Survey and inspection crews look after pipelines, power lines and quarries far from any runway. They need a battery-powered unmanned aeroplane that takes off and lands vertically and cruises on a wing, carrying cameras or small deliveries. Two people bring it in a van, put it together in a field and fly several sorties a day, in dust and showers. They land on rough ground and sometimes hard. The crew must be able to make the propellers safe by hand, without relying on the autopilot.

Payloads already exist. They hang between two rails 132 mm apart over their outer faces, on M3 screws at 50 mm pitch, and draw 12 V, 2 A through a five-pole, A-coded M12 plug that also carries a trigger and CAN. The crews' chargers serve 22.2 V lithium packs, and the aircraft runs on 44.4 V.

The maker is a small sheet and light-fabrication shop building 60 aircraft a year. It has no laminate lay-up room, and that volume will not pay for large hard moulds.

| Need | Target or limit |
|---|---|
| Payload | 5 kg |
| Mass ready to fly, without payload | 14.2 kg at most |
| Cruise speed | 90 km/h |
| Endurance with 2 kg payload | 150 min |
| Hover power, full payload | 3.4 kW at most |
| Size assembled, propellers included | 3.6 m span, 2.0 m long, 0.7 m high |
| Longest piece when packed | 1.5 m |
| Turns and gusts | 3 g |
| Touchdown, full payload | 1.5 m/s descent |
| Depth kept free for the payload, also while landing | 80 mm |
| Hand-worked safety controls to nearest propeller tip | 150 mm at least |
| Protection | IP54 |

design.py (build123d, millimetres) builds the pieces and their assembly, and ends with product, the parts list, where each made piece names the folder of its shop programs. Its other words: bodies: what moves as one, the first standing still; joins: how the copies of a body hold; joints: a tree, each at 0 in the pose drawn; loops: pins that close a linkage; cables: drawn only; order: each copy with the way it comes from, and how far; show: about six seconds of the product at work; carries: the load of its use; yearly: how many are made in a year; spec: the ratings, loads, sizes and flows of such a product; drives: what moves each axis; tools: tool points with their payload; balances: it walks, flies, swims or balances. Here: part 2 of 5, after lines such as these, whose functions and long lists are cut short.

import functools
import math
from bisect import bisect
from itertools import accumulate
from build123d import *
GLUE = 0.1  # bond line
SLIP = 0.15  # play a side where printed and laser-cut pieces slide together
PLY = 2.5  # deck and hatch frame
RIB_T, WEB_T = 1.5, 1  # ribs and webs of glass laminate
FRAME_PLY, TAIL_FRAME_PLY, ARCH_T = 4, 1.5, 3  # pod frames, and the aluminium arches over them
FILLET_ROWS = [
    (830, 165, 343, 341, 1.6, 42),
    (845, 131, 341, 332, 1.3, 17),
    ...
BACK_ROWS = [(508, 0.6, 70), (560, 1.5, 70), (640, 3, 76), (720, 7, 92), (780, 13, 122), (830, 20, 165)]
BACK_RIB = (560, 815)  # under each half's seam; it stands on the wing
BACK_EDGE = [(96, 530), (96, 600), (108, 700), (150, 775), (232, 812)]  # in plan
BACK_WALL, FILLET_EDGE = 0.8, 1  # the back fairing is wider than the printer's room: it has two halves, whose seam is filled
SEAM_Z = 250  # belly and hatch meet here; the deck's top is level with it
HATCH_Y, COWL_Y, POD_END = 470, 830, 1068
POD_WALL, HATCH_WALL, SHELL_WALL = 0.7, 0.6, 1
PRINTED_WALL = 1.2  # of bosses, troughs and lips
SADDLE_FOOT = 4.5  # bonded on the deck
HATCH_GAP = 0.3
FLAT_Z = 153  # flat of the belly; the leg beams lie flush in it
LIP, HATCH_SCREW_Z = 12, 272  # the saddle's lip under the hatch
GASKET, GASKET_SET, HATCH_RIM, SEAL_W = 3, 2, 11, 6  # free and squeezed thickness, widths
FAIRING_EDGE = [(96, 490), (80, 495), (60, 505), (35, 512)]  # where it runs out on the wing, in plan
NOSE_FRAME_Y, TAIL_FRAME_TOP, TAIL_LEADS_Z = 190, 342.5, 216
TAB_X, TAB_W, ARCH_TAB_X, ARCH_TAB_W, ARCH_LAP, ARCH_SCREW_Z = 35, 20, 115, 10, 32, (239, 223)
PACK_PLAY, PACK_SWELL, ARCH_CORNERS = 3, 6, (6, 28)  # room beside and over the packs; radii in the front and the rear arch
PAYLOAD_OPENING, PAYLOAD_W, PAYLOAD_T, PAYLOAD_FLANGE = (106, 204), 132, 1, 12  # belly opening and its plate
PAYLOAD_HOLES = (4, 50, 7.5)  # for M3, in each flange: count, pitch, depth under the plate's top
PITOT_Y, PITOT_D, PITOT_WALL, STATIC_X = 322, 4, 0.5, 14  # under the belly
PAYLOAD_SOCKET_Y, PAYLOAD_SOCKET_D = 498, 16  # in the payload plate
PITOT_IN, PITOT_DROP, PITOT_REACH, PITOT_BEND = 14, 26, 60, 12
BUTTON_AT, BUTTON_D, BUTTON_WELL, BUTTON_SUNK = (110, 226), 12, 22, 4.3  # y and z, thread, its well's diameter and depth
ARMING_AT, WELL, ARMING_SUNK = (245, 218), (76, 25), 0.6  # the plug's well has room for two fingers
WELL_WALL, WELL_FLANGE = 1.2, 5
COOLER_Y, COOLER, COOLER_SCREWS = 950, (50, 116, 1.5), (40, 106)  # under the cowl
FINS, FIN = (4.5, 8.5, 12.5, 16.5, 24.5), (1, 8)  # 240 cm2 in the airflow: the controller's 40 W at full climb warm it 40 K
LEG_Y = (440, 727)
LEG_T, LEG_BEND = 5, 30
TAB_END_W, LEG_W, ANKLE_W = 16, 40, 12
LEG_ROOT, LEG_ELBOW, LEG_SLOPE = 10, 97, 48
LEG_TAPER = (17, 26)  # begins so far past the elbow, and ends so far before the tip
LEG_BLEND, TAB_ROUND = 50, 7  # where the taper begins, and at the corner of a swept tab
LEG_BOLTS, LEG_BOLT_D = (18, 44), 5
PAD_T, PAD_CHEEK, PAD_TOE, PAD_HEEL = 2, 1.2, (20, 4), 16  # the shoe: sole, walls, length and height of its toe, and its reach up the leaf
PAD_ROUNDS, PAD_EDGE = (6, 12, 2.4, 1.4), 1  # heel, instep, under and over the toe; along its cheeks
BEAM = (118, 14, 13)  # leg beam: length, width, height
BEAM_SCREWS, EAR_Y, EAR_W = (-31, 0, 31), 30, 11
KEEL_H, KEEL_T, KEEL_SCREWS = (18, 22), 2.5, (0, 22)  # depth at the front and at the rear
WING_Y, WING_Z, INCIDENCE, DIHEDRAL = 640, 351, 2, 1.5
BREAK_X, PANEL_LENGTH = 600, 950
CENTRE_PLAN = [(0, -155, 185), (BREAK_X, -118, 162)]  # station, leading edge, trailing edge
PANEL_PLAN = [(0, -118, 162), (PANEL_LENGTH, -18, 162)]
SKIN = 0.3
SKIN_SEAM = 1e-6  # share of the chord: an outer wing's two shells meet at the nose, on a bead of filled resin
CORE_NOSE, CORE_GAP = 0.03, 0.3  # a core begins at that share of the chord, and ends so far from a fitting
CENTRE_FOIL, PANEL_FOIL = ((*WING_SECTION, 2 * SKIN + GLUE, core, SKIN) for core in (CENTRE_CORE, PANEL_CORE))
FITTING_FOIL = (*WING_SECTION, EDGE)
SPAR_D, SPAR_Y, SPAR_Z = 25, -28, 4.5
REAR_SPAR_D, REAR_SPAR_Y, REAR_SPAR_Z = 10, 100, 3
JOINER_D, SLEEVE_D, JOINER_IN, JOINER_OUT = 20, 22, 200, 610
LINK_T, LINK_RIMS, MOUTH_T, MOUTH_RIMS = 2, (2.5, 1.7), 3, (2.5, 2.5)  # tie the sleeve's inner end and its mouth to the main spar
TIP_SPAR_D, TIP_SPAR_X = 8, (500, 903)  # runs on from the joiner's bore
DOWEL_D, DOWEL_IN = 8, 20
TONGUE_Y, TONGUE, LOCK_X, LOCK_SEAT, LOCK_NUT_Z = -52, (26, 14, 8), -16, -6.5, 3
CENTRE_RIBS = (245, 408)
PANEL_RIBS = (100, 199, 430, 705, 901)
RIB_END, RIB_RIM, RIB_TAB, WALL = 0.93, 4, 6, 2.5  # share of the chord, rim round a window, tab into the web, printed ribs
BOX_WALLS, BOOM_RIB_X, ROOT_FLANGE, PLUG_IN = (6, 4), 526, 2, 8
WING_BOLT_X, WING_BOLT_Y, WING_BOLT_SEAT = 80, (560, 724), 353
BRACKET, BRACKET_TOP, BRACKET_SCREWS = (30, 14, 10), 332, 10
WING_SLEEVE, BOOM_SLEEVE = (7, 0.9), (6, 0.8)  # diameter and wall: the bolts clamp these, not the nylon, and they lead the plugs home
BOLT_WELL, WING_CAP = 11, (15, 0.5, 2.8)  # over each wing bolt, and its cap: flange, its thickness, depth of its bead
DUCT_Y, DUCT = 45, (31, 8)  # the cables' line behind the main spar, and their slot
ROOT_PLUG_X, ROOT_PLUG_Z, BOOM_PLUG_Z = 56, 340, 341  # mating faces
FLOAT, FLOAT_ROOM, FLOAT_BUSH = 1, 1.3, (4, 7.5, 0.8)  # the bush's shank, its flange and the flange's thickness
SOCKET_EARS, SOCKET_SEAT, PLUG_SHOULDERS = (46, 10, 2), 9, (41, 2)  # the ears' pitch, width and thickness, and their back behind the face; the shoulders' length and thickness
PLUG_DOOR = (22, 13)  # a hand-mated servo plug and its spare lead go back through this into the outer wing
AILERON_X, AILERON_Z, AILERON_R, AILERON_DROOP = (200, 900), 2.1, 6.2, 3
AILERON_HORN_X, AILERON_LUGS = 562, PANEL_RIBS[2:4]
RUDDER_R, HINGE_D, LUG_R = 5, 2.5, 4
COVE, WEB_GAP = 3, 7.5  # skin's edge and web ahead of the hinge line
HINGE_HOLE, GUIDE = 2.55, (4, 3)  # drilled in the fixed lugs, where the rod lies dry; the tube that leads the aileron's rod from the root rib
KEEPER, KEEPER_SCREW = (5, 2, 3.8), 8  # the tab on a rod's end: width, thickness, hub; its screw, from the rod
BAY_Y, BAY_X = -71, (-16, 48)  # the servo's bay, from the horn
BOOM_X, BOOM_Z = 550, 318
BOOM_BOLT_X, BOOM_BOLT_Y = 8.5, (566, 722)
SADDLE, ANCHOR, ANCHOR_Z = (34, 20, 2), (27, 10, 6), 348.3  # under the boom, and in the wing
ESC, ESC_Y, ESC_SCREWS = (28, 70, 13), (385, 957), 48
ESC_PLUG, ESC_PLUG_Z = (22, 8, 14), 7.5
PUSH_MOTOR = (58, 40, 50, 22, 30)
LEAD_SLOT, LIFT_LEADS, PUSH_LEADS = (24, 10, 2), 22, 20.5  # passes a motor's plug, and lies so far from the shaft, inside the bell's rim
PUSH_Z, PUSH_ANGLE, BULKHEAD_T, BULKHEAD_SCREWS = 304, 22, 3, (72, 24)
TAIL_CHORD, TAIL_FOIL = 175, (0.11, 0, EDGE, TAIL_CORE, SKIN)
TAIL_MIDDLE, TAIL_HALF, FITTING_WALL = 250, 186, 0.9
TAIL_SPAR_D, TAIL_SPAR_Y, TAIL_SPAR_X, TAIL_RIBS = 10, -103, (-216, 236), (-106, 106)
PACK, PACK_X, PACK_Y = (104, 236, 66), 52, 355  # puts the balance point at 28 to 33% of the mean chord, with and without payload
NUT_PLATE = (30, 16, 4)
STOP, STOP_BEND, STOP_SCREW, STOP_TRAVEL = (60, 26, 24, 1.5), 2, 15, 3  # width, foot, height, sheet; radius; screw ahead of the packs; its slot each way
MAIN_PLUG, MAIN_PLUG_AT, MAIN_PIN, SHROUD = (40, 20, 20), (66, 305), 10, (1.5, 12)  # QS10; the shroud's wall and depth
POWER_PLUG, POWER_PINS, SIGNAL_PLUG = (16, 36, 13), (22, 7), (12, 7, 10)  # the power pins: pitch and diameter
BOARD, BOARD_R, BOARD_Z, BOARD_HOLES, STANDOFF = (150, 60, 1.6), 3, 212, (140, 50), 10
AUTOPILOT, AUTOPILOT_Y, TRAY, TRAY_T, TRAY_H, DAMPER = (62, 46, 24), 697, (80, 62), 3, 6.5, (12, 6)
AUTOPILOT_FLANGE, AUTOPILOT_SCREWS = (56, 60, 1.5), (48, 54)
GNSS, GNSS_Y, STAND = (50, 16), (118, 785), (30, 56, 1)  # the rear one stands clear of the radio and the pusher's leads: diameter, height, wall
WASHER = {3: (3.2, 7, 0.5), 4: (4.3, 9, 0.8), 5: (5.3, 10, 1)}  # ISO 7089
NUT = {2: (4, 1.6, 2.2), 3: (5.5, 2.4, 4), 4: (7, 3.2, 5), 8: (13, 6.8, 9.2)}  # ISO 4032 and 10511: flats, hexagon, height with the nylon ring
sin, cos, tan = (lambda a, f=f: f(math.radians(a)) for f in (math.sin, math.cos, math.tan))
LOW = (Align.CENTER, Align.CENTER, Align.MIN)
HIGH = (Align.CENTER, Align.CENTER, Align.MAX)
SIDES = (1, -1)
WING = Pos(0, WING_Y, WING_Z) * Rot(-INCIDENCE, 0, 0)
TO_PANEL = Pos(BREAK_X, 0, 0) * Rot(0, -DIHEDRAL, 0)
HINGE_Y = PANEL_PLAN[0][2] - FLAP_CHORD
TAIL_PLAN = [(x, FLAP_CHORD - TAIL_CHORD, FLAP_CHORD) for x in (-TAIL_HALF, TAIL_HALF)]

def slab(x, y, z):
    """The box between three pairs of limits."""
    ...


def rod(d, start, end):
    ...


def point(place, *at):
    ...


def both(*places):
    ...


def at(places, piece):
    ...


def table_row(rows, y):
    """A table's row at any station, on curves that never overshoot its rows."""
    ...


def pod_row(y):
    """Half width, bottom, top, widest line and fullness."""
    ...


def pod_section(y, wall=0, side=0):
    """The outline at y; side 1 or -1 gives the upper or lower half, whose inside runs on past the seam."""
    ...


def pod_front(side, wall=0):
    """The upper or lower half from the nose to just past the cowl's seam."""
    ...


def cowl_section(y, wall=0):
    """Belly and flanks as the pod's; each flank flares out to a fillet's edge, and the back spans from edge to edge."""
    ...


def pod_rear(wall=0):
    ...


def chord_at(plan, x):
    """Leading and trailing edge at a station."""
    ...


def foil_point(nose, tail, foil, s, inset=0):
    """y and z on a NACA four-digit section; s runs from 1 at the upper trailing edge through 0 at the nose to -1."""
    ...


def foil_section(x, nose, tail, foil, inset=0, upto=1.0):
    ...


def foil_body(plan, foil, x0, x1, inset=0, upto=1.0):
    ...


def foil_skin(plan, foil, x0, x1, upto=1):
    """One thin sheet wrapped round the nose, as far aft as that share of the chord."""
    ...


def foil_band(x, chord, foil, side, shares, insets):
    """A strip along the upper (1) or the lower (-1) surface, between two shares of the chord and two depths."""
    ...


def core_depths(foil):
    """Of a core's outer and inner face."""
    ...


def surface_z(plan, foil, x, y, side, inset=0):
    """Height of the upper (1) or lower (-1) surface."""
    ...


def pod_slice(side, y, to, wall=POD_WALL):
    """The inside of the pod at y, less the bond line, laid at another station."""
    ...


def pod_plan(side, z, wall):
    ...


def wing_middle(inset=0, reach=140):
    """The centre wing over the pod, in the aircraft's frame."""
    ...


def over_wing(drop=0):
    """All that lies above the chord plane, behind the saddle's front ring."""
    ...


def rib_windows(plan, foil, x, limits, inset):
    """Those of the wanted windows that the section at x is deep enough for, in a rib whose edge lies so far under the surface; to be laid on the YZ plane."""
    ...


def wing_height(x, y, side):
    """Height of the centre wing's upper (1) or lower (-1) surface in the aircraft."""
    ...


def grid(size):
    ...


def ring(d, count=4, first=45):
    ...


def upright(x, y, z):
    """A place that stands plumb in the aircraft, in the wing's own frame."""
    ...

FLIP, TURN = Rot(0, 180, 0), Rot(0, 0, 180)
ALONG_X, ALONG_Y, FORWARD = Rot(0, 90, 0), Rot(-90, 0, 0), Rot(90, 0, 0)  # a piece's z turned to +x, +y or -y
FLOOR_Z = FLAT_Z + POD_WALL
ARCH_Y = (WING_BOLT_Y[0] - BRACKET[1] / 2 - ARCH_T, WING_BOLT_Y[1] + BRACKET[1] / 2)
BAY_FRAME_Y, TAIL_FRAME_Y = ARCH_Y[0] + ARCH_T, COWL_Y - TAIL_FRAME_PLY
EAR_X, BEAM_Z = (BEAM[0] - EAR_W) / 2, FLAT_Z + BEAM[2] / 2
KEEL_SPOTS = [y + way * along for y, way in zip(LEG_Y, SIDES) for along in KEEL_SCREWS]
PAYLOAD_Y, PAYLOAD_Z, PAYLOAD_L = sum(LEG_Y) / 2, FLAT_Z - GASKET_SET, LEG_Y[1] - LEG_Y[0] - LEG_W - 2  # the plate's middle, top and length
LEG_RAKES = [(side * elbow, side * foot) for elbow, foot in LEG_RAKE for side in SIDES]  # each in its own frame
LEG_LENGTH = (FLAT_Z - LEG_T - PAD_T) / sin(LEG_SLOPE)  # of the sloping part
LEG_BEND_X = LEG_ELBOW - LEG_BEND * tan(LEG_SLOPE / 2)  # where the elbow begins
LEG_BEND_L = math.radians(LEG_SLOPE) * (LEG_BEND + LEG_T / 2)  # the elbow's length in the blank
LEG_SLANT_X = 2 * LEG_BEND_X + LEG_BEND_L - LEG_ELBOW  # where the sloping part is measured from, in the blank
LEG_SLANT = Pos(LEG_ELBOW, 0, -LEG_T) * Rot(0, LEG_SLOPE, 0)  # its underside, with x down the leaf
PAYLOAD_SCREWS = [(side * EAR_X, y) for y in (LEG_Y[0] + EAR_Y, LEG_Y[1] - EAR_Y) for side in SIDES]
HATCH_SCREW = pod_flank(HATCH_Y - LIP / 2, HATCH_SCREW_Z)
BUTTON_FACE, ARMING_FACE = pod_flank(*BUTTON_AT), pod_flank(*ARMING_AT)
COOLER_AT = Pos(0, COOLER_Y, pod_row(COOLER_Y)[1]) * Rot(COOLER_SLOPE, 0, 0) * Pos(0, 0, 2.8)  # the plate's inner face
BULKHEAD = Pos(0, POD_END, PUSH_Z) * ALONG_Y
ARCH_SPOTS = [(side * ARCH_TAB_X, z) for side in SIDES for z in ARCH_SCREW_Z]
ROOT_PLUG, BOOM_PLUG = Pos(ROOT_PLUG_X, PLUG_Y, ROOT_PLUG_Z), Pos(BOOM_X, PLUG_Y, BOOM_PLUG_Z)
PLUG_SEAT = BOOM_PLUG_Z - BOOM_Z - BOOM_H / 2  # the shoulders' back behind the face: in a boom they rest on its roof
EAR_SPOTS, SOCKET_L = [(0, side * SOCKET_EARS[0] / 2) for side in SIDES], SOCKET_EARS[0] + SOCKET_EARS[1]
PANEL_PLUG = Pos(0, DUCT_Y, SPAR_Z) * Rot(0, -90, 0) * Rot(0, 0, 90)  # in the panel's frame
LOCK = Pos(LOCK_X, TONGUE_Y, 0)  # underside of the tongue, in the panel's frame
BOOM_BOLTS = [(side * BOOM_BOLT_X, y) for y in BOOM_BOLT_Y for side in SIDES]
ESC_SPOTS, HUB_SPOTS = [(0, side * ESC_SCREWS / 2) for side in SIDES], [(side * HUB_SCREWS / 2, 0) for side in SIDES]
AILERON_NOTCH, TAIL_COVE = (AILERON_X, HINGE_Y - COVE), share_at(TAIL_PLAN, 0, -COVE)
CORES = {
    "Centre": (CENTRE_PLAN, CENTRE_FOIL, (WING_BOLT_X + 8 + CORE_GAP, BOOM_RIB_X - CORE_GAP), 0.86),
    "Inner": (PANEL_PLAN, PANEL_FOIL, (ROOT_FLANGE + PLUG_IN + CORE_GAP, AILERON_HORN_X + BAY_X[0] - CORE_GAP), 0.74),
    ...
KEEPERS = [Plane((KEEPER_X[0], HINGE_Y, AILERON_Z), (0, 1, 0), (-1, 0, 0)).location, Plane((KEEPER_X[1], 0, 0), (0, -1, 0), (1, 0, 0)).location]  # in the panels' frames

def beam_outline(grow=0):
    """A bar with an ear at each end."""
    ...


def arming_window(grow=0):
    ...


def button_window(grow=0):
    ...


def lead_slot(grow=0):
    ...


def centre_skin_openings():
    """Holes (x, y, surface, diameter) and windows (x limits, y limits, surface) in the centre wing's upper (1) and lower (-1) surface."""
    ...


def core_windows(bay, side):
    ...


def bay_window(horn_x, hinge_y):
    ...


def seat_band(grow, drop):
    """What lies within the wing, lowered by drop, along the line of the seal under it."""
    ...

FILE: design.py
def arch(y, corner):
    """Carries the pod from two wing brackets; its feet pass the deck, and are bonded and screwed to the frame under it.
    With 360 N on each bracket (3 g, and a factor of 1.5) its corners stay under two thirds of the yield of 7075-T6."""
    face = Plane.XZ.offset(-y)
    with BuildPart() as frame:
        with BuildSketch(face):
            add(face.to_local_coords(pod_slice(1, y + ARCH_T, y, SHELL_WALL)))
            with Locations((0, SEAM_Z)):
                Rectangle(2 * ARCH_TAB_X + ARCH_TAB_W, BRACKET_TOP - SEAM_Z, align=(Align.CENTER, Align.MIN), mode=Mode.INTERSECT)
                RectangleRounded(2 * (PACK_X + PACK_PLAY) + PACK[0], 2 * (PACK[2] + PACK_SWELL), corner, mode=Mode.SUBTRACT)
            with Locations([(side * ARCH_TAB_X, SEAM_Z) for side in SIDES]):
                Rectangle(ARCH_TAB_W, PLY + ARCH_LAP, align=(Align.CENTER, Align.MAX))
            with Locations(*arch_bracket_spots()):
                Circle(1.7, mode=Mode.SUBTRACT)
            with Locations(*ARCH_SPOTS):
                Circle(1.5, mode=Mode.SUBTRACT)  # M3
        extrude(amount=-ARCH_T)
    return frame.part


def arch_bracket_spots():
    return [(side * WING_BOLT_X + way * BRACKET_SCREWS, BRACKET_TOP - BRACKET[2] / 2) for side in SIDES for way in SIDES]


def make_front_arch():
    return arch(ARCH_Y[0], ARCH_CORNERS[0])


def make_rear_arch():
    return arch(ARCH_Y[1], ARCH_CORNERS[1])


def make_tail_frame():
    """Closes the dry pod against the cowl, which is open to the motor and drained."""
    face = Plane.XZ.offset(-TAIL_FRAME_Y)
    with BuildPart() as frame:
        with BuildSketch(face):
            for side, wall, reach in ((1, SHELL_WALL, TAIL_FRAME_TOP - SEAM_Z), (-1, POD_WALL, 100)):
                with Locations((0, SEAM_Z + side * reach / 2)):
                    half = Rectangle(300, reach, mode=Mode.PRIVATE)
                add(face.to_local_coords(pod_slice(side, COWL_Y, TAIL_FRAME_Y, wall)) & half)
            with Locations((0, TAIL_LEADS_Z)):
                add(lead_slot(), mode=Mode.SUBTRACT)
        extrude(amount=-TAIL_FRAME_PLY)
    return frame.part


def make_pack_cleat():
    with BuildPart() as cleat:
        with BuildSketch(Plane.XZ) as outline:
            Rectangle(2 * TAB_X + TAB_W + 20, STOP[2], align=(Align.CENTER, Align.MIN))
            fillet(outline.vertices().group_by(Axis.Y)[-1], 8)
            with Locations([(side * TAB_X, 0) for side in SIDES]):
                Rectangle(TAB_W, 2 * PLY)
        extrude(amount=-PLY)
    return cleat.part


def make_pack_stop():
    """Its upright bears on the packs at y = 0."""
    w, foot, high, t = STOP
    with BuildPart() as stop:
        with BuildSketch(Plane.YZ) as section:
            Polygon((-foot, 0), (0, 0), (0, high), (-t, high), (-t, t), (-foot, t), align=None)
            fillet(section.vertices().sort_by_distance((0, 0, 0))[0], STOP_BEND + t)
            fillet(section.vertices().sort_by_distance((-t, t, 0))[0], STOP_BEND)
        extrude(amount=w / 2, both=True)
        with BuildSketch():
            with Locations((0, -STOP_SCREW)):
                SlotCenterToCenter(2 * STOP_TRAVEL, 4.5, rotation=90)
        extrude(amount=t, mode=Mode.SUBTRACT)
    return stop.part


def make_nut_plate():
    with BuildPart() as plate:
        with BuildSketch():
            RectangleRounded(*NUT_PLATE[:2], 3)
            Circle(2, mode=Mode.SUBTRACT)  # M4
        extrude(amount=-NUT_PLATE[2])
    return plate.part


def make_leg_beam():
    """Lies flush in the belly against its frame, so that the legs bear on metal; the ears take the keels and the payload plate."""
    length, width, high = BEAM
    with BuildPart() as beam:
        extrude(beam_outline(), high)
        with Locations([(side * x, 0, high) for side in SIDES for x in LEG_BOLTS]):
            Hole(LEG_BOLT_D / 2)  # M5
        with Locations([(side * EAR_X, EAR_Y, high) for side in SIDES]):
            Hole(2)  # M4
        for x in BEAM_SCREWS:
            add(rod(4, (x, -width / 2, high / 2), (x, width / 2 - 2, high / 2)), mode=Mode.SUBTRACT)  # M4
        add([rod(4, (side * length / 2, y, high / 2), (side * (length / 2 - EAR_W + 2), y, high / 2)) for side in SIDES for y in KEEL_SCREWS], mode=Mode.SUBTRACT)  # M4
    return beam.part


def make_keel():
    """Joins the two beams, so that a push on a foot, fore or aft, does not twist them off their frames.
    At the hardest touchdown the raked legs put 46 N m into its deep end and 29 into the other: 290 MPa at the screw hole."""
    reach, foot = (LEG_Y[1] - LEG_Y[0] + BEAM[1] - 1) / 2, FLOOR_Z + GLUE
    with BuildPart() as keel:
        with BuildSketch(Plane.YZ) as outline:
            with Locations((PAYLOAD_Y, foot)):
                Polygon((-reach, 0), (reach, 0), (reach, KEEL_H[1]), (reach - 2 * KEEL_SCREWS[1], KEEL_H[1]), (-reach, KEEL_H[0]), align=None)
            fillet(outline.vertices(), 2)
            with Locations([(PAYLOAD_Y + 36 * k, foot + sum(KEEL_H) / 4 + k / 2) for k in range(-2, 3)]):
                SlotOverall(28, 8, mode=Mode.SUBTRACT)
            with Locations([(y, BEAM_Z) for y in KEEL_SPOTS]):
                Circle(2.15, mode=Mode.SUBTRACT)
        extrude(amount=KEEL_T / 2, both=True)
    return keel.part


def make_wing_bracket():
    """Its top carries the wing; its face at -y lies on the arch."""
    with BuildPart() as bracket:
        with BuildSketch():
            RectangleRounded(*BRACKET[:2], 2)
        extrude(amount=-BRACKET[2])
        Hole(2.5)  # M5
        with Locations([Pos(way * BRACKET_SCREWS, 0, -BRACKET[2] / 2) * FORWARD for way in SIDES]):
            Cylinder(1.5, BRACKET[1], mode=Mode.SUBTRACT)  # M3
    return bracket.part


def leg_blank(rake):
    """A leaf laid flat. Its tab widens from the root to the beam's end, and from there its edges sweep to the ankle without a notch."""
    way, shift, foot, tip = math.copysign(1, rake[1]), abs(rake[0]), abs(rake[1]), LEG_SLANT_X + LEG_LENGTH
    rows = [(LEG_SLANT_X + LEG_TAPER[0], shift, LEG_W), (tip - LEG_TAPER[1], foot, ANKLE_W), (tip, foot, ANKLE_W)]
    near = [(LEG_ROOT, -TAB_END_W / 2), (BEAM[0] / 2, shift / 4 - LEG_W / 2), *((x, middle - width / 2) for x, middle, width in rows)]
    far = [(LEG_ROOT, TAB_END_W / 2), (BEAM[0] / 2, shift + LEG_W / 2), *((x, middle + width / 2) for x, middle, width in rows)]
    with BuildSketch() as blank:
        Polygon(*[(x, way * y) for x, y in near + far[::-1]][:: int(way)], align=None)
        for (x, y), radius in [(far[2], LEG_BLEND), *((corner, TAB_ROUND) for corner in (near[1], far[1]) if shift)]:
            fillet(blank.vertices().sort_by_distance((x, way * y, 0))[0], radius)
        with Locations([(x, 0) for x in LEG_BOLTS]):
            Circle((LEG_BOLT_D + 0.5) / 2, mode=Mode.SUBTRACT)
    return blank.sketch


def leg(rake):
    blank, centre, steps = leg_blank(rake), Pos(LEG_BEND_X, 0, -LEG_T - LEG_BEND), 8
    with BuildPart() as leaf:
        for k in range(steps + 1):
            across = blank.face().intersect(Plane.YZ.offset(LEG_BEND_X + LEG_BEND_L * k / steps)).edge()
            with BuildSketch(Plane(centre * Rot(0, LEG_SLOPE * k / steps, 0) * Plane.YZ.location)):
                with Locations((across.center().Y, LEG_BEND + LEG_T / 2)):
                    Rectangle(across.length, 2 * LEG_T)
        loft()
        with BuildSketch(Plane(centre * FORWARD)):
            Circle(LEG_BEND + LEG_T)
            Circle(LEG_BEND, mode=Mode.SUBTRACT)
        extrude(amount=LEG_W + abs(rake[1]), both=True, mode=Mode.INTERSECT)
        with BuildSketch():
            add(blank)
            split(bisect_by=Plane.YZ.offset(LEG_BEND_X), keep=Keep.BOTTOM)
        extrude(amount=-LEG_T)
        with BuildSketch(Plane(LEG_SLANT * Pos(-LEG_SLANT_X, 0, 0))):
            add(blank)
            split(bisect_by=Plane.YZ.offset(LEG_BEND_X + LEG_BEND_L))
        extrude(amount=LEG_T)
    return leaf.part


def make_front_leg_left():
    return leg(LEG_RAKES[0])


def make_front_leg_right():
    return leg(LEG_RAKES[1])


def make_rear_leg_left():
    return leg(LEG_RAKES[2])


def make_rear_leg_right():
    return leg(LEG_RAKES[3])


def make_foot_pad():
    """A small shoe of hard nylon round the leaf's tip; its toe and its edges are rounded, so that it slides any way and doesn't catch."""
    wall, (reach, high), tip = GLUE + PAD_CHEEK, PAD_TOE, LEG_SLANT * Pos(LEG_LENGTH, 0, 0)
    under, over = (Vector(*tuple(point(tip, -PAD_HEEL, 0, z))[::2]) for z in (-wall, LEG_T + wall))
    heel, instep = ((top.X + (top.Y - z) / tan(LEG_SLOPE), z) for top, z in ((under, -FLAT_Z), (over, high - FLAT_Z)))
    toe = tip.position.X + reach
    with BuildPart() as pad:
        with BuildSketch(Plane.XZ) as section:
            Polygon(under, heel, (toe, -FLAT_Z), (toe, high - FLAT_Z), instep, over, align=None)
            for corner, radius in zip((heel, instep, (toe, -FLAT_Z), (toe, high - FLAT_Z)), PAD_ROUNDS):
                fillet(section.vertices().sort_by_distance((*corner, 0))[0], radius)
        extrude(amount=ANKLE_W / 2 + wall, both=True)
        mouth = pad.faces().sort_by(Axis.Z)[-1].edges()
        fillet([edge for cheek in pad.faces().filter_by(Plane.XZ) for edge in cheek.edges() if edge not in mouth], PAD_EDGE)
        with Locations(tip * Pos(0, 0, LEG_T / 2)):
            Box(2 * PAD_HEEL, ANKLE_W + 2 * GLUE, LEG_T + 2 * GLUE, align=(Align.MAX, Align.CENTER, Align.CENTER), mode=Mode.SUBTRACT)
    return pad.part


def make_payload_plate():
    t, (count, pitch, drop) = PAYLOAD_T, PAYLOAD_HOLES
    with BuildPart() as plate:
        with BuildSketch(Plane.XZ):
            with Locations((0, -PAYLOAD_FLANGE)):
                RectangleRounded(PAYLOAD_W, 2 * PAYLOAD_FLANGE, 2 * t)
                RectangleRounded(PAYLOAD_W - 2 * t, 2 * (PAYLOAD_FLANGE - t), t, mode=Mode.SUBTRACT)
                Rectangle(2 * PAYLOAD_W, 2 * PAYLOAD_FLANGE, align=(Align.CENTER, Align.MAX), mode=Mode.SUBTRACT)
        extrude(amount=PAYLOAD_L / 2, both=True)
        with Locations([(x, y - PAYLOAD_Y) for x, y in PAYLOAD_SCREWS]):
            Hole(2.25, 2 * t)
        with Locations((0, PAYLOAD_SOCKET_Y - PAYLOAD_Y)):
            Hole(PAYLOAD_SOCKET_D / 2 + GLUE, 2 * t)
        with BuildSketch(Plane.YZ):
            with Locations((0, -drop)), GridLocations(pitch, 0, count, 1):
                Circle(1.7)
        extrude(amount=PAYLOAD_W, both=True, mode=Mode.SUBTRACT)
    return plate.part


def make_payload_gasket():
    width = PAYLOAD_W - 4 * PAYLOAD_T
    with BuildPart() as gasket:
        with BuildSketch():
            RectangleRounded(width, PAYLOAD_L, SEAL_W + 2)
            RectangleRounded(width - 2 * SEAL_W, PAYLOAD_L - 2 * SEAL_W, 2, mode=Mode.SUBTRACT)
        extrude(amount=GASKET)
    return gasket.part


def make_payload_spacer():
    """Sets the gasket's squeeze, and lets the screw clamp metal only."""
    with BuildPart() as spacer:
        Cylinder(4.3, GASKET_SET, align=LOW)
        Hole(2.15)
    return spacer.part


def flank_well(face, window, depth):
    """A cup behind a window in the flank, with a flange that is bonded inside the shell; z points out."""
    room, deeper = (face.inverse() * pod_front(-1, wall) for wall in (POD_WALL + GLUE, POD_WALL + GLUE + WELL_WALL))
    with BuildPart() as well:
        extrude(window(WELL_FLANGE), -depth - 4)
        add(deeper, mode=Mode.SUBTRACT)
        extrude(window(WELL_WALL), -depth - WELL_WALL)
        add(room, mode=Mode.INTERSECT)
        extrude(window(), -depth, mode=Mode.SUBTRACT)
    return well.part


def make_arming_well():
    """The socket is bonded in its collar, and the plug ends flush with the flank."""
    w, l, high = MAIN_PLUG
    floor = Plane.XY.offset(-ARMING_SUNK - high)
    with BuildPart() as well:
        add(flank_well(ARMING_FACE, arming_window, ARMING_SUNK + high))
        for grow, mode in ((GLUE + WELL_WALL, Mode.ADD), (GLUE, Mode.SUBTRACT)):
            with BuildSketch(floor):
                RectangleRounded(w + 2 * grow, l + 2 * grow, 2 + grow)
            extrude(amount=-high / 2, mode=mode)
    return well.part


def make_button_well():
    with BuildPart() as well:
        add(flank_well(BUTTON_FACE, button_window, BUTTON_SUNK))
        Hole(BUTTON_D / 2 + GLUE)
    return well.part


def socket_boss():
    """What surrounds a floating power socket, whose face is at z = 0; its sides stay under the leads."""
    w, l = (size + 2 * (FLOAT_ROOM + PRINTED_WALL) for size in (POWER_PLUG[0], SOCKET_L))
    with BuildPart() as boss:
        Box(w, l, 2 * PLUG_SEAT)
        with Locations([(0, side * (l / 2 - 7), PLUG_SEAT) for side in SIDES]):
            Box(w, 14, SOCKET_SEAT + 1.5 - PLUG_SEAT, align=LOW)
        with Locations(*EAR_SPOTS):
            Cylinder(2.8, SOCKET_SEAT + 7.5, align=LOW)
    return boss.part


def socket_room():
    """Room for the socket to float in, down to its ears' seats, and the holes for its screws."""
    w, l, high = POWER_PLUG
    with BuildPart() as room:
        with BuildSketch():
            RectangleRounded(w + 2 * FLOAT_ROOM, l + 2 * FLOAT_ROOM, 2)
        extrude(amount=high + 1, both=True)
        with BuildSketch(Plane.XY.offset(SOCKET_SEAT)):
            SlotCenterToCenter(SOCKET_EARS[0], SOCKET_EARS[1] + 2 * FLOAT_ROOM, rotation=90)
        extrude(amount=-SOCKET_SEAT - high)
        with Locations(*EAR_SPOTS):
            Cylinder(0.85, SOCKET_SEAT + 7.5, align=LOW)
    return room.part


def plug_room():
    """The pocket of a power plug, whose face is at z = 0: it fits the shoulders, and passes the body under their seat."""
    w, l, high = POWER_PLUG
    with BuildPart() as room:
        for length, depth in ((l, high + 1), (PLUG_SHOULDERS[0], PLUG_SEAT)):
            with BuildSketch(Plane.XY.offset(-depth)):
                RectangleRounded(w + 2 * GLUE, length + 2 * GLUE, 2)
            extrude(amount=depth + high)
    return room.part


def make_pitot_tube():
    with BuildPart() as tube:
        with BuildLine(Plane.YZ) as path:
            FilletPolyline((0, PITOT_IN), (0, -PITOT_DROP), (-PITOT_REACH, -PITOT_DROP), radius=PITOT_BEND)
        with BuildSketch(Plane.XY.offset(PITOT_IN)):
            Circle(PITOT_D / 2)
            Circle(PITOT_D / 2 - PITOT_WALL, mode=Mode.SUBTRACT)
        sweep(path=path.line)
    return tube.part

def make_pitot_mount():
    """Holds the tube, and leads the static port to a nipple."""
    with BuildPart() as mount:
        with BuildSketch():
            with Locations((STATIC_X / 2, 0)):
                SlotCenterToCenter(STATIC_X, 20)
        extrude(amount=1.5)
        Cone(5.5, 4, 8, align=LOW)
        Cylinder(PITOT_D / 2 + GLUE, 8, align=LOW, mode=Mode.SUBTRACT)
        with Locations((STATIC_X, 0)):
            Cylinder(2, PITOT_IN - POD_WALL, align=LOW)
            Cylinder(1, PITOT_IN, align=LOW, mode=Mode.SUBTRACT)
    return mount.part


def make_wing_saddle():
    """The pod's back under the wing, with a trough for it, a groove for the seal and a lip for the hatch."""
    front, sockets = HATCH_Y - LIP, both(ROOT_PLUG * FLIP)
    with BuildPart() as saddle:
        add(pod_front(1) & slab((-200, 200), (HATCH_Y, COWL_Y), (200, 500)))
        add(wing_middle().fuse(over_wing()), mode=Mode.SUBTRACT)
        with BuildPart(mode=Mode.PRIVATE) as room:
            add(pod_front(1, SHELL_WALL) & slab((-200, 200), (HATCH_Y + 2, 850), (200, 500)))
            add(wing_middle(-PRINTED_WALL).fuse(over_wing(PRINTED_WALL)), mode=Mode.SUBTRACT)
            add(seat_band(0.5 + PRINTED_WALL, GASKET_SET + PRINTED_WALL), mode=Mode.SUBTRACT)
            with Locations([(side * WING_BOLT_X, y, BRACKET_TOP) for y in WING_BOLT_Y for side in SIDES]):
                Cylinder(6, 30, align=LOW, mode=Mode.SUBTRACT)
            add(at(sockets, socket_boss()), mode=Mode.SUBTRACT)
            add(slab((-200, 200), (HATCH_Y, TAIL_FRAME_Y - 1), (200, SEAM_Z + PRINTED_WALL)), mode=Mode.SUBTRACT)
        add([room.part, seat_band(0.5, GASKET_SET), *at(sockets, socket_room())], mode=Mode.SUBTRACT)
        foot = pod_plan(1, SEAM_Z + PRINTED_WALL, SADDLE_FOOT) & slab((-200, 200), (HATCH_Y + 2, COWL_Y), (200, 500))
        extrude(foot, 2 * PRINTED_WALL, dir=(0, 0, 1), both=True, mode=Mode.SUBTRACT)
        extrude(pod_slice(1, front, front, HATCH_WALL) & slab((-200, 200), (0, 900), (SEAM_Z, 500)), LIP + 1, dir=(0, 1, 0))
        with BuildPart(mode=Mode.PRIVATE) as doorway:  # a wall stays under the trough's floor
            extrude(Pos(0, 1.2, 0) * Face(pod_section(front, HATCH_WALL + GLUE + PRINTED_WALL, 1)), LIP + 1.3, dir=(0, 1, 0))
            add(over_wing(PRINTED_WALL), mode=Mode.SUBTRACT)
        add(doorway.part, mode=Mode.SUBTRACT)
        extrude(Face(pod_section(front, HATCH_WALL + SEAL_W, 1)), 2, dir=(0, 1, 0), mode=Mode.SUBTRACT)
        with Locations(*both(HATCH_SCREW * Pos(0, 0, -HATCH_WALL - 0.6))):
            Cylinder(4.5, 9, align=HIGH)
            Cylinder(2, 15, mode=Mode.SUBTRACT)  # inserts; blind, since they lie outside the seal
        with Locations([(side * WING_BOLT_X, y, BRACKET_TOP) for y in WING_BOLT_Y for side in SIDES]):
            Cylinder(WING_SLEEVE[0] / 2 + GLUE, 30, align=LOW, mode=Mode.SUBTRACT)
        with BuildSketch(Plane.XY.offset(ROOT_PLUG_Z - 20)):
            for y, w, l in ((612, 160, 76), (703, 76, 86), (775, 92, 42), (533, 130, 36)):
                with Locations((0, y)):
                    RectangleRounded(w, l, 15)
        extrude(amount=40, mode=Mode.SUBTRACT)
    return saddle.part


def make_wing_fairing():
    """Carries the pod's back over the leading edge, and comes off with the wing; its rear edge is solid, to be bonded there."""
    with BuildPart() as behind:
        with BuildSketch(Plane.XY.offset(SEAM_Z)):
            with BuildLine():
                edge = Spline(*FAIRING_EDGE, *((-x, y) for x, y in FAIRING_EDGE[::-1]))
                Polyline(edge @ 1, (-100, WING_Y), (100, WING_Y), edge @ 0)
            make_face()
        extrude(amount=150, dir=(0, 0, 1))
    with BuildPart() as fairing:
        add(pod_front(1) & slab((-200, 200), (HATCH_Y + 2.3, 580), (300, 500)) & over_wing(-0.2))
        add((pod_front(1, POD_WALL + 0.2) & slab((-200, 200), (HATCH_Y + 3.5, 600), (300, 500))) - Pos(0, -SEAL_W, 0) * behind.part, mode=Mode.SUBTRACT)
        add(wing_middle(-GLUE), mode=Mode.SUBTRACT)
        add(behind.part, mode=Mode.SUBTRACT)
    return fairing.part


def back_height(x, y, share=1):
    """Of the back fairing's underside, which lies on the wing at its rim; share 0 gives the bond line on the wing."""
    high, half = table_row(BACK_ROWS, y)
    nose, tail = chord_at(CENTRE_PLAN, abs(x))
    spots = (point(WING, x, *foil_point(nose, tail, CENTRE_FOIL, math.sqrt((y - WING_Y - nose + dy) / (tail - nose)))) for dy in (-1, 1))
    (_, y0, z0), (_, y1, z1) = map(tuple, spots)
    return z0 + (z1 - z0) * (y - y0) / (y1 - y0) + GLUE + share * high * max(0, 1 - (x / half) ** 2) ** (1 + FILLET_ROWS[0][4] * (COWL_Y - y + 120) / (COWL_Y - BACK_ROWS[0][0]))


def back_sheet():
    """The back fairing before it is trimmed."""
    reach, sections = BACK_EDGE[-1][0] + 4, []
    for k in range(17):
        y = BACK_ROWS[0][0] + (COWL_Y - BACK_ROWS[0][0]) * k / 16
        line = [Vector(x, y, back_height(x, y)) for x in (reach * n / 24 for n in range(-24, 25))]
        top, foot = (Edge.make_spline([p + (0, 0, z) for p in line], parameters=list(range(49))) for z in (BACK_WALL, 0))
        sections.append(Wire([top, Edge.make_line(top @ 1, foot @ 1), foot, Edge.make_line(foot @ 0, top @ 0)]))
    return Solid.make_loft(sections)


def back_outline():
    """From the front fairing to the cowl; behind the trailing edge it runs into the cowl's fillets."""
    front, rear, (x, y) = FAIRING_EDGE[-1][1] + 3, COWL_Y - HATCH_GAP, BACK_EDGE[-1]
    with BuildSketch() as outline:
        with BuildLine():
            nose = Line((GLUE / 2, front), (BACK_EDGE[0][0] - BACK_EDGE[0][1] + front, front))
            side = TangentArc(nose @ 1, BACK_EDGE[0], tangent=(1, 0))
            side = Line(*BACK_EDGE[:2])
            for spot in BACK_EDGE[2:]:
                side = TangentArc(side @ 1, spot, tangent=side % 1)
            corner = Line(side @ 1, (x, WING_Y + chord_at(CENTRE_PLAN, x)[1]))
            tail = TangentArc(corner @ 1, (FILLET_ROWS[0][1], rear), tangent=(-1, 0))
            Polyline(tail @ 1, (GLUE / 2, rear), nose @ 0)
        make_face()
    return outline.sketch


@functools.cache
def make_back_fairing_left():
    """Carries the pod's back over the wing to the cowl, and spreads into the fillet at the trailing edge; it comes off with the wing."""
    stations = [BACK_RIB[0] + (BACK_RIB[1] - BACK_RIB[0]) * k / 12 for k in range(13)]
    with BuildPart() as fairing:
        add(back_sheet())
        with BuildSketch(Plane.YZ):
            with BuildLine():
                foot, top = (Spline([(y, back_height(0, y, share) + share * BACK_WALL / 2) for y in stations]) for share in (0, 1))
                Line(foot @ 0, top @ 0)
                Line(foot @ 1, top @ 1)
            make_face()
        extrude(amount=GLUE / 2 + BACK_WALL, dir=(1, 0, 0))
        extrude(back_outline(), 500, dir=(0, 0, 1), mode=Mode.INTERSECT)
        add([rod(WING_CAP[0] + 2, (WING_BOLT_X, y, 0), (WING_BOLT_X, y, 500)) for y in WING_BOLT_Y], mode=Mode.SUBTRACT)  # round the caps of the wing bolts
    return fairing.part


def make_tail_cowl():
    with BuildPart() as cowl:
        add(pod_rear())
        with BuildPart(mode=Mode.PRIVATE) as room:
            add(pod_rear(FITTING_WALL) & slab((-200, 200), (COWL_Y + SHELL_WALL, POD_END - 2), (100, 500)))
            with Locations(COOLER_AT * Pos(0, 0, 1.5)):
                Box(COOLER[0] + 4, COOLER[1] + 4, 12, align=HIGH, mode=Mode.SUBTRACT)
            with Locations([COOLER_AT * Pos(x, y, 0) for x, y in grid(COOLER_SCREWS)]):
                Cylinder(2.8, 7, align=LOW, mode=Mode.SUBTRACT)
            with Locations([BULKHEAD * Pos(x, y, 0) for x, y in grid(BULKHEAD_SCREWS)]):
                Cylinder(4.5, 9, align=HIGH, mode=Mode.SUBTRACT)
        add(room.part, mode=Mode.SUBTRACT)
        extrude(Face(pod_section(COWL_Y - 1, 11)) & slab((-200, 200), (800, 900), (100, TAIL_FRAME_TOP - 10)), 3, dir=(0, 1, 0), mode=Mode.SUBTRACT)
        with Locations((0, COWL_Y + SHELL_WALL + 2, pod_row(COWL_Y)[1])):
            Cylinder(1.5, 8, mode=Mode.SUBTRACT)  # drain
        with Locations(COOLER_AT):
            Box(COOLER[0] + 0.6, COOLER[1] + 0.6, 10, align=HIGH, mode=Mode.SUBTRACT)
            Box(ESC[0] + 4, ESC[1] + 2 * ESC_PLUG[2] + 8, 8, mode=Mode.SUBTRACT)
            with Locations(*grid(COOLER_SCREWS)):
                Cylinder(0.85, 7, align=LOW, mode=Mode.SUBTRACT)
        with Locations(BULKHEAD):
            Cylinder(30, 3, align=HIGH, mode=Mode.SUBTRACT)
            with Locations(*grid(BULKHEAD_SCREWS)):
                Cylinder(2, 9, align=HIGH, mode=Mode.SUBTRACT)  # inserts
    return cowl.part


def cooler_section():
    """A base with its fins hanging down; the screws' heads lie between them."""
    with BuildSketch() as section:
        Rectangle(COOLER[0], COOLER[2], align=(Align.CENTER, Align.MAX))
        with Locations([(side * x, -COOLER[2]) for x in FINS for side in SIDES]):
            Rectangle(*FIN, align=(Align.CENTER, Align.MAX))
    return section.sketch


def make_cooling_plate():
    with BuildPart() as plate:
        with BuildSketch(Plane.XZ):
            add(cooler_section())
        extrude(amount=COOLER[1] / 2, both=True)
        with Locations(*grid(COOLER_SCREWS)):
            Hole(1.2)
        with Locations(*ESC_SPOTS):
            Hole(1.7)
    return plate.part


def make_receiver_stand():
    d, high, wall = STAND
    with BuildPart() as stand:
        Cylinder(d / 2, high, align=LOW)
        with Locations((0, 0, 0), (0, 0, high - wall)):
            Cylinder(d / 2 + 6, wall, align=LOW)
        Hole(d / 2 - wall)
    return stand.part


def make_motor_bulkhead():
    with BuildPart() as bulkhead:
        with BuildSketch():
            add(BULKHEAD.inverse() * Face(cowl_section(POD_END)))
            Circle(7, mode=Mode.SUBTRACT)
            with Locations(*ring(PUSH_MOTOR[4])):
                Circle(2.25, mode=Mode.SUBTRACT)
            with Locations(*grid(BULKHEAD_SCREWS)):
                Circle(1.7, mode=Mode.SUBTRACT)
            with Locations((0, PUSH_LEADS)):
                add(lead_slot(), mode=Mode.SUBTRACT)
        extrude(amount=BULKHEAD_T)
    return bulkhead.part


def make_autopilot_tray():
    with BuildPart() as tray:
        with BuildSketch():
            RectangleRounded(*TRAY, 6)
            RectangleRounded(TRAY[0] - 32, TRAY[1] - 22, 5, mode=Mode.SUBTRACT)
        extrude(amount=TRAY_T)
        with Locations(*grid(AUTOPILOT_SCREWS)):
            Cylinder(2.8, TRAY_H, align=LOW)
            Cylinder(0.85, TRAY_H, align=LOW, mode=Mode.SUBTRACT)
    return tray.part


def make_damper():
    with BuildPart() as damper:
        with BuildSketch():
            Circle(DAMPER[0] / 2)
        extrude(amount=DAMPER[1])
    return damper.part


def make_power_board():
    with BuildPart() as board:
        with BuildSketch():
            RectangleRounded(*BOARD[:2], BOARD_R)
            with Locations(*grid(BOARD_HOLES)):
                Circle(1.6, mode=Mode.SUBTRACT)
        extrude(amount=BOARD[2])
    return board.part


# ======== Wing


def cut_skin(skin, holes=(), windows=(), notch=None):
    with BuildPart() as cut:
        add(skin)
        for x, y, side, d in holes:
            add(rod(d, (x, y, 0), (x, y, side * 40)), mode=Mode.SUBTRACT)
        for xs, ys, side in windows:
            add(slab(xs, ys, (0, side * 40)), mode=Mode.SUBTRACT)
        if notch:
            add(slab(notch[0], (notch[1], 400), (-40, 40)), mode=Mode.SUBTRACT)
    return cut.part


@functools.cache
def make_centre_skin_left():
    return cut_skin(foil_skin(CENTRE_PLAN, CENTRE_FOIL, 0, BREAK_X), *centre_skin_openings())


def outer_shell(side):
    return Solid.make_loft([foil_band(x, chord_at(PANEL_PLAN, x), PANEL_FOIL, side, (SKIN_SEAM, 1), (0, SKIN)) for x in (ROOT_FLANGE, PANEL_LENGTH)], ruled=True)


@functools.cache
def make_outer_skin_left():
    return cut_skin(outer_shell(1), notch=AILERON_NOTCH)


@functools.cache
def make_outer_underskin_left():
    return cut_skin(outer_shell(-1), windows=[bay_window(AILERON_HORN_X, HINGE_Y)], notch=AILERON_NOTCH)


@functools.cache
def make_tail_skin_left():
    return cut_skin(foil_skin(TAIL_PLAN, TAIL_FOIL, -TAIL_HALF, TAIL_HALF, TAIL_COVE), windows=[bay_window(0, 0)])


@functools.cache
def make_core(bay, side=1):
    """The foam under the upper (1) or the lower (-1) skin of a bay."""
    plan, foil, ends, upto = CORES[bay]
    sections = [foil_band(x, chord_at(plan, x), foil, side, (CORE_NOSE, upto), core_depths(foil)) for x in ends]
    return cut_skin(Solid.make_loft(sections, ruled=True), windows=core_windows(bay, side))


def rib(plan, foil, x, limits, holes, hinge=None, lug=False):
    """A rib, cut to its smaller face, centred on x = 0, and recessed for the cores. Ahead of a hinge (y, z) it ends in a tab in the web, or in a lug round the rod."""
    x += RIB_T / 2
    chord, under = chord_at(plan, x), core_depths(foil)[1] + GLUE
    recesses = [(bay, upto, side) for bay, (_, section, ends, upto) in CORES.items() if section == foil and ends[0] < x < ends[1] for side in SIDES]
    with BuildPart() as part:
        with BuildSketch(Plane.YZ):
            add(Plane.YZ.to_local_coords(Face(foil_section(0, *chord, foil, foil[-1] + GLUE, RIB_END))))
            for bay, upto, side in recesses:
                with BuildSketch(mode=Mode.SUBTRACT):
                    add(Plane.YZ.to_local_coords(Face(foil_band(0, chord, foil, side, (CORE_NOSE - 0.002, upto + 0.003), (-1, under)))))
                    for xs, ys, _ in core_windows(bay, side):
                        if xs[0] < x < xs[1]:
                            Rectangle(ys[1] - ys[0] - 1, 60, mode=Mode.SUBTRACT)
            if hinge:
                with Locations((hinge[0] - WEB_GAP - WEB_T, hinge[1])):
                    Rectangle(200, 60, align=(Align.MIN, Align.CENTER), mode=Mode.SUBTRACT)
                    Rectangle(WEB_T + WEB_GAP * lug, RIB_TAB, align=(Align.MIN, Align.CENTER))
            if lug:
                with Locations(hinge):
                    Circle(RIB_TAB / 2)
                    Circle(HINGE_HOLE / 2, mode=Mode.SUBTRACT)
            add(rib_windows(plan, foil, x, limits, under - 1), mode=Mode.SUBTRACT)
            for y, z, d in holes:
                with Locations((y, z)):
                    Circle(d / 2, mode=Mode.SUBTRACT)
        extrude(amount=RIB_T / 2, both=True)
    return part.part


CENTRE_WINDOWS, END_WINDOWS = [(-200, -98), (-86, -47), (18, 86), (124, 200)], [(-200, -98), (124, 200)]
PANEL_WINDOWS = [(-200, -17), (17, 62), (68, 100)]
TAIL_WINDOWS = [(-91, -40)]


def make_centre_rib(k):
    x = CENTRE_RIBS[k]
    holes = [(SPAR_Y, SPAR_Z, SPAR_D + 2 * GLUE), (REAR_SPAR_Y, REAR_SPAR_Z, REAR_SPAR_D + 2 * GLUE)]
    return rib(CENTRE_PLAN, CENTRE_FOIL, x, CENTRE_WINDOWS, holes + [sleeve_hole(x)] * (x > BREAK_X - JOINER_IN))


def sleeve_hole(x):
    return 0, SPAR_Z - (BREAK_X - x) * tan(DIHEDRAL), SLEEVE_D + 3 * GLUE


def link_outline(x, rims, grow=0):
    """Two eyes, round the main spar and round the sleeve where it passes x, and their bores."""
    holes = [(SPAR_Y, SPAR_Z, SPAR_D + 2 * GLUE), sleeve_hole(x)]
    (y0, z0, r0), (y1, z1, r1) = eyes = [(y, z, d / 2 + rim + grow) for (y, z, d), rim in zip(holes, rims)]
    with BuildSketch() as outline:
        Polygon((y0, z0 - r0 + 3.5), (y1, z1 - r1 + 3.5), (y1, z1 + r1 - 1), (y0, z0 + r0 - 1), align=None)
        for y, z, r in eyes:
            with Locations((y, z)):
                Circle(r)
    return outline.sketch, holes


def spar_link(x, thick, rims):
    outline, holes = link_outline(x, rims)
    with BuildPart() as link:
        with BuildSketch(Plane.YZ):
            add(outline)
            for y, z, d in holes:
                with Locations((y, z)):
                    Circle(d / 2, mode=Mode.SUBTRACT)
        extrude(amount=thick / 2, both=True)
    return link.part


def make_spar_link():
    """Lies on the outermost centre rib, and takes the joiner's thrust off its thin edge."""
    return spar_link(CENTRE_RIBS[-1] + (RIB_T + LINK_T) / 2, LINK_T, LINK_RIMS)


def make_mouth_link():
    return spar_link(BREAK_X - MOUTH_T / 2, MOUTH_T, MOUTH_RIMS)


def make_outer_rib(k):
    x = PANEL_RIBS[k]
    holes = [(0, SPAR_Z, (JOINER_D if x < JOINER_OUT else TIP_SPAR_D) + 2 * GLUE)]
    holes += [(HINGE_Y, AILERON_Z, GUIDE[0] + 2 * GLUE if k == 0 else HINGE_HOLE)] * (not AILERON_X[0] < x < AILERON_X[1])
    windows = PANEL_WINDOWS if x < JOINER_OUT else [(-200, -10), (10, 62), (68, 100)]
    return rib(PANEL_PLAN, PANEL_FOIL, x, windows, holes, (HINGE_Y, AILERON_Z) if AILERON_X[0] < x < AILERON_X[1] else None, x in AILERON_LUGS)


def make_spar_ring():
    """Centres the tip spar in the joiner."""
    with BuildPart() as spacer:
        with BuildSketch(Plane.YZ):
            Circle(JOINER_D / 2 - 1 - GLUE)
            Circle(TIP_SPAR_D / 2 + GLUE, mode=Mode.SUBTRACT)
        extrude(amount=RIB_T / 2, both=True)
    return spacer.part


def make_tail_rib():
    return rib(TAIL_PLAN, TAIL_FOIL, TAIL_RIBS[1], TAIL_WINDOWS, [(TAIL_SPAR_Y, 0, TAIL_SPAR_D + 2 * GLUE)], (0, 0), True)


def web(plan, foil, ends, y, slots):
    """Closes the skin ahead of a control surface; slots are (x, z, width, height)."""
    stations = [ends[0] + (ends[1] - ends[0]) * k / 4 for k in range(5)]
    edges = [[(x, surface_z(plan, foil, x, y, side) - side * (SKIN + GLUE)) for x in stations] for side in (-1, 1)]
    with BuildPart() as part:
        with BuildSketch(Plane.XZ):
            Polygon(*edges[0], *edges[1][::-1], align=None)
            for x, z, w, h in slots:
                with Locations((x, z)):
                    Rectangle(w + 2 * SLIP, h + 2 * SLIP, mode=Mode.SUBTRACT)
        extrude(amount=WEB_T / 2, both=True)
    return part.part


def make_aileron_web():
    slots = [(x, AILERON_Z, RIB_T, RIB_TAB) for x in PANEL_RIBS if AILERON_X[0] < x < AILERON_X[1]]
    lug = (AILERON_HORN_X + BAY_X[0] + WALL / 2, AILERON_Z, WALL, 2 * LUG_R)
    return web(PANEL_PLAN, PANEL_FOIL, AILERON_X, HINGE_Y - WEB_GAP, [*slots, lug])


def make_tail_web():
    reach = TAIL_HALF - GLUE
    return web(TAIL_PLAN, TAIL_FOIL, (-reach, reach), -WEB_GAP, [(x, 0, RIB_T, RIB_TAB) for x in TAIL_RIBS])


def printed_rib(plan, foil, xs, limits):
    """A wall across the whole section, with its windows; the piece that takes it trims it to the skin."""
    with BuildPart() as wall:
        add(slab(xs, (-200, 200), (-30, 35)))
        for window in rib_windows(plan, foil, xs[1], limits, foil[-1] + 0.4):
            extrude(Plane.YZ.offset(xs[0]) * window, xs[1] - xs[0], dir=(1, 0, 0), mode=Mode.SUBTRACT)
    return wall.part


def duct(xs):
    """The cables' slot through a wall that carries the booms' torque, and so has no window between the bolts."""
    with BuildPart() as slot:
        with BuildSketch(Plane.YZ.offset(xs[0])):
            with Locations((DUCT_Y, 1)):
                SlotOverall(*DUCT)
        extrude(amount=xs[1] - xs[0])
    return slot.part


def sleeve_seat(x, y, d, top):
    """The bore for a bolt's sleeve, plumb from under the lower skin up to top, and its lead-in."""
    lower, r = wing_height(x, y, -1), d / 2 + SLIP
    with BuildPart() as seat:
        with BuildSketch(Plane.XZ):
            Polygon((0, -2), (r + 2.2, -2), (r, 2.6), (r, top - lower), (0, top - lower), align=None)
        revolve(axis=Axis.Z)
    return upright(x, y, lower) * seat.part


def bolt_sleeve(size, length):
    d, wall = size
    with BuildPart() as sleeve:
        Cylinder(d / 2, length, align=LOW)
        Hole(d / 2 - wall)
    return sleeve.part


def make_wing_sleeve():
    """Stands on a wing bracket, and enters the wing 8 before the plugs' pins meet."""
    return bolt_sleeve(WING_SLEEVE, WING_BOLT_SEAT - BRACKET_TOP)


def make_wing_box():
    """Joins the two centre skins, and holds the wing bolts and the root plugs."""
    reach, wall = WING_BOLT_X + 8, [WING_BOLT_X - way * BOX_WALLS[1] / 2 for way in SIDES]
    plug, mouth = WING.inverse() * ROOT_PLUG * FLIP, [size + 2 * FLOAT_ROOM for size in (POWER_PLUG[0], PLUG_SHOULDERS[0])]
    with BuildPart() as box:
        add(printed_rib(CENTRE_PLAN, CENTRE_FOIL, (0, BOX_WALLS[0] / 2), CENTRE_WINDOWS))
        add(foil_body(CENTRE_PLAN, CENTRE_FOIL, 1, BOX_WALLS[0], SKIN + 2, 0.85) - slab((0, 10), (-200, CENTRE_WINDOWS[1][0]), (-30, 35)), mode=Mode.SUBTRACT)  # leaves a web between two flanges
        add(rod(SPAR_D + 4, (0, SPAR_Y, SPAR_Z), (BOX_WALLS[0] / 2, SPAR_Y, SPAR_Z)))
        add(printed_rib(CENTRE_PLAN, CENTRE_FOIL, wall, END_WINDOWS) - duct(wall))
        for d, y, z in ((SPAR_D, SPAR_Y, SPAR_Z), (REAR_SPAR_D, REAR_SPAR_Y, REAR_SPAR_Z)):
            add(rod(d + 4, (WING_BOLT_X - 7, y, z), (WING_BOLT_X + 7, y, z)))
        for y in WING_BOLT_Y:
            with Locations(upright(WING_BOLT_X, y, WING_Z)):
                Cylinder(7, 70)
            add(slab((0, WING_BOLT_X), (y - WING_Y - 0.7, y - WING_Y + 0.7), (-30, 2)))
        add(slab((0, WING_BOLT_X), (DUCT_Y - 1, DUCT_Y + 1), (-30, -3)))
        with Locations(plug):
            Box(mouth[0] + 2 * PRINTED_WALL, mouth[1] + 2 * PRINTED_WALL, 2 * (PLUG_SEAT + 1.8))
        add(foil_body(CENTRE_PLAN, CENTRE_FOIL, 0, reach, SKIN + GLUE, RIB_END), mode=Mode.INTERSECT)
        add(plug * plug_room(), mode=Mode.SUBTRACT)
        with BuildSketch(Plane(plug).offset(-0.5)):  # the socket's body enters here
            RectangleRounded(*mouth, 2)
        extrude(amount=PLUG_SEAT + 2, mode=Mode.SUBTRACT)
        for y in WING_BOLT_Y:
            add(sleeve_seat(WING_BOLT_X, y, WING_SLEEVE[0], WING_BOLT_SEAT), mode=Mode.SUBTRACT)
            with Locations(upright(WING_BOLT_X, y, WING_BOLT_SEAT)):
                Cylinder(BOLT_WELL / 2, 35, align=LOW, mode=Mode.SUBTRACT)
        add(rod(SPAR_D + 2 * GLUE, (0, SPAR_Y, SPAR_Z), (reach, SPAR_Y, SPAR_Z)), mode=Mode.SUBTRACT)
        add(rod(REAR_SPAR_D + 2 * GLUE, (0, REAR_SPAR_Y, REAR_SPAR_Z), (reach, REAR_SPAR_Y, REAR_SPAR_Z)), mode=Mode.SUBTRACT)
        mirror(about=Plane.YZ)
    return box.part


@functools.cache
def make_boom_rib_left():
    """Ends the centre wing: carries the boom, and takes the outer wing's joiner, dowel, tongue and plug."""
    inner, outer = (BOOM_RIB_X, BOOM_RIB_X + WALL), (BREAK_X - WALL, BREAK_X)
    plug = WING.inverse() * BOOM_PLUG
    with BuildPart() as part:
        add(printed_rib(CENTRE_PLAN, CENTRE_FOIL, inner, END_WINDOWS) - duct(inner))
        add(printed_rib(CENTRE_PLAN, CENTRE_FOIL, outer, [(-200, -86), (58, 74), (112, 200)]))
        for y in BOOM_BOLT_Y:
            add(slab((BOOM_RIB_X, BREAK_X), (y - WING_Y - 1.2, y - WING_Y + 1.2), (-30, 35)))
        with Locations([upright(BOOM_X, y, ANCHOR_Z + ANCHOR[2]) for y in BOOM_BOLT_Y]):
            Box(ANCHOR[0] + 3.3, ANCHOR[1] + 3.3, 22, align=HIGH)
        add(rod(SPAR_D + 4, (BOOM_RIB_X, SPAR_Y, SPAR_Z), (BOOM_RIB_X + 10, SPAR_Y, SPAR_Z)))
        with BuildSketch(Plane.YZ.offset(BREAK_X)):
            add(link_outline(BREAK_X, MOUTH_RIMS, 0.8)[0])
        extrude(amount=-MOUTH_T - 5)
        add(slab((BOOM_RIB_X, BREAK_X), (DUCT_Y - 1, DUCT_Y + 1), (-30, -3)))
        add(plug * socket_boss())
        add(TO_PANEL * slab((-TONGUE[0] - 2, 2), (TONGUE_Y - TONGUE[1] / 2 - 2, TONGUE_Y + TONGUE[1] / 2 + 2), (-2, TONGUE[2] + 2)))
        add(TO_PANEL * LOCK * rod(13, (0, 0, -20), (0, 0, 0)))
        add(TO_PANEL * rod(DOWEL_D + 4, (-DOWEL_IN - 3, REAR_SPAR_Y, REAR_SPAR_Z), (2, REAR_SPAR_Y, REAR_SPAR_Z)))
        add(TO_PANEL * PANEL_PLUG * slab((-7.5, 7.5), (-5, 5), (-1, SIGNAL_PLUG[2] + 1.5)))
        add(foil_body(CENTRE_PLAN, CENTRE_FOIL, BOOM_RIB_X, BREAK_X, SKIN + GLUE, RIB_END), mode=Mode.INTERSECT)
        add(plug * socket_room(), mode=Mode.SUBTRACT)
        with Locations([upright(BOOM_X, y, ANCHOR_Z) for y in BOOM_BOLT_Y]):
            Box(ANCHOR[0] + 2 * SLIP, ANCHOR[1] + 2 * SLIP, 30, align=LOW, mode=Mode.SUBTRACT)
        add([sleeve_seat(BOOM_X + x, y, BOOM_SLEEVE[0], ANCHOR_Z + 1) for x, y in BOOM_BOLTS], mode=Mode.SUBTRACT)
        with BuildSketch(Plane.YZ.offset(BREAK_X)):
            add(link_outline(BREAK_X, MOUTH_RIMS, SLIP)[0])
        extrude(amount=-MOUTH_T, mode=Mode.SUBTRACT)
        add(rod(SPAR_D + 2 * GLUE, (BOOM_RIB_X, SPAR_Y, SPAR_Z), (BREAK_X, SPAR_Y, SPAR_Z)), mode=Mode.SUBTRACT)
        add(rod(REAR_SPAR_D + 2 * GLUE, (BOOM_RIB_X, REAR_SPAR_Y, REAR_SPAR_Z), (BOOM_X, REAR_SPAR_Y, REAR_SPAR_Z)), mode=Mode.SUBTRACT)
        add(TO_PANEL * rod(SLEEVE_D + 2 * GLUE, (-JOINER_IN, 0, SPAR_Z), (3, 0, SPAR_Z)), mode=Mode.SUBTRACT)
        add(TO_PANEL * rod(DOWEL_D + 2 * SLIP, (-DOWEL_IN - 4, REAR_SPAR_Y, REAR_SPAR_Z), (3, REAR_SPAR_Y, REAR_SPAR_Z)), mode=Mode.SUBTRACT)
        add(TO_PANEL * slab((-TONGUE[0] - 0.5, 3), (TONGUE_Y - TONGUE[1] / 2 - SLIP, TONGUE_Y + TONGUE[1] / 2 + SLIP), (-SLIP / 2, TONGUE[2] + 1.5 * SLIP)), mode=Mode.SUBTRACT)
        add(TO_PANEL * LOCK * rod(4.5, (0, 0, -20), (0, 0, TONGUE[2] + 3)), mode=Mode.SUBTRACT)
        add(TO_PANEL * LOCK * rod(WASHER[4][1] + 0.6, (0, 0, -21), (0, 0, LOCK_SEAT)), mode=Mode.SUBTRACT)
        add(TO_PANEL * PANEL_PLUG * signal_pocket(), mode=Mode.SUBTRACT)
    return part.part


def signal_pocket():
    """For a servo socket, whose face is at z = 0: it bears on a ledge, and its lead passes on."""
    w, h, length = SIGNAL_PLUG
    return slab((-w / 2 - GLUE, w / 2 + GLUE), (-h / 2 - GLUE, h / 2 + GLUE), (-3, length)) + slab((1.5 - w / 2, w / 2 - 1.5), (1.2 - h / 2, h / 2 - 1.2), (0, length + 5))

@functools.cache
def make_root_rib_left():
    """Closes the outer wing; its face leans by the dihedral."""
    deep = ROOT_FLANGE + PLUG_IN
    with BuildPart() as part:
        add(foil_body(PANEL_PLAN, FITTING_FOIL, -1, ROOT_FLANGE))
        add(foil_body(PANEL_PLAN, PANEL_FOIL, ROOT_FLANGE - 0.5, deep, SKIN + GLUE, RIB_END))
        with BuildPart(mode=Mode.PRIVATE) as room:
            add(foil_body(PANEL_PLAN, PANEL_FOIL, ROOT_FLANGE + 0.3, deep + 1, SKIN + GLUE + 1.2, 0.88))
            add(rod(JOINER_D + 4, (0, 0, SPAR_Z), (deep + 1, 0, SPAR_Z)), mode=Mode.SUBTRACT)
            add(rod(DOWEL_D + 4, (0, REAR_SPAR_Y, REAR_SPAR_Z), (deep + 1, REAR_SPAR_Y, REAR_SPAR_Z)), mode=Mode.SUBTRACT)
            add(slab((0, deep + 1), (HINGE_Y - KEEPER[0], 200), (-20, 20)), mode=Mode.SUBTRACT)
        add(room.part, mode=Mode.SUBTRACT)
        split(bisect_by=Plane(TO_PANEL.inverse() * Pos(BREAK_X, 0, 0) * ALONG_X))
        with BuildSketch():
            with Locations((-TONGUE[0] / 2 + 0.5, TONGUE_Y)):
                outline = Rectangle(TONGUE[0] + 1, TONGUE[1])
            chamfer(outline.vertices().group_by(Axis.X)[0], 1.5)
        extrude(amount=TONGUE[2])
        add(LOCK * rod(4.5, (0, 0, 0), (0, 0, TONGUE[2])), mode=Mode.SUBTRACT)
        with BuildSketch(Plane(LOCK).offset(LOCK_NUT_Z)):  # a nylon-insert nut grips the lock screw even when it has lost its preload
            hexagon(NUT[4][0] + 2 * GLUE)
        extrude(amount=TONGUE[2], mode=Mode.SUBTRACT)
        add(rod(JOINER_D + 2 * GLUE, (-2, 0, SPAR_Z), (deep + 1, 0, SPAR_Z)), mode=Mode.SUBTRACT)
        add(rod(DOWEL_D + 2 * GLUE, (-2, REAR_SPAR_Y, REAR_SPAR_Z), (deep + 1, REAR_SPAR_Y, REAR_SPAR_Z)), mode=Mode.SUBTRACT)
        with BuildSketch(Plane(PANEL_PLUG)):
            RectangleRounded(*PLUG_DOOR, 3)
        extrude(amount=deep, both=True, mode=Mode.SUBTRACT)
        add([KEEPERS[0] * keeper_room(), KEEPERS[0] * rod(GUIDE[0] + 2 * GLUE, (0, 0, 0), (0, 0, -deep))], mode=Mode.SUBTRACT)
    return part.part
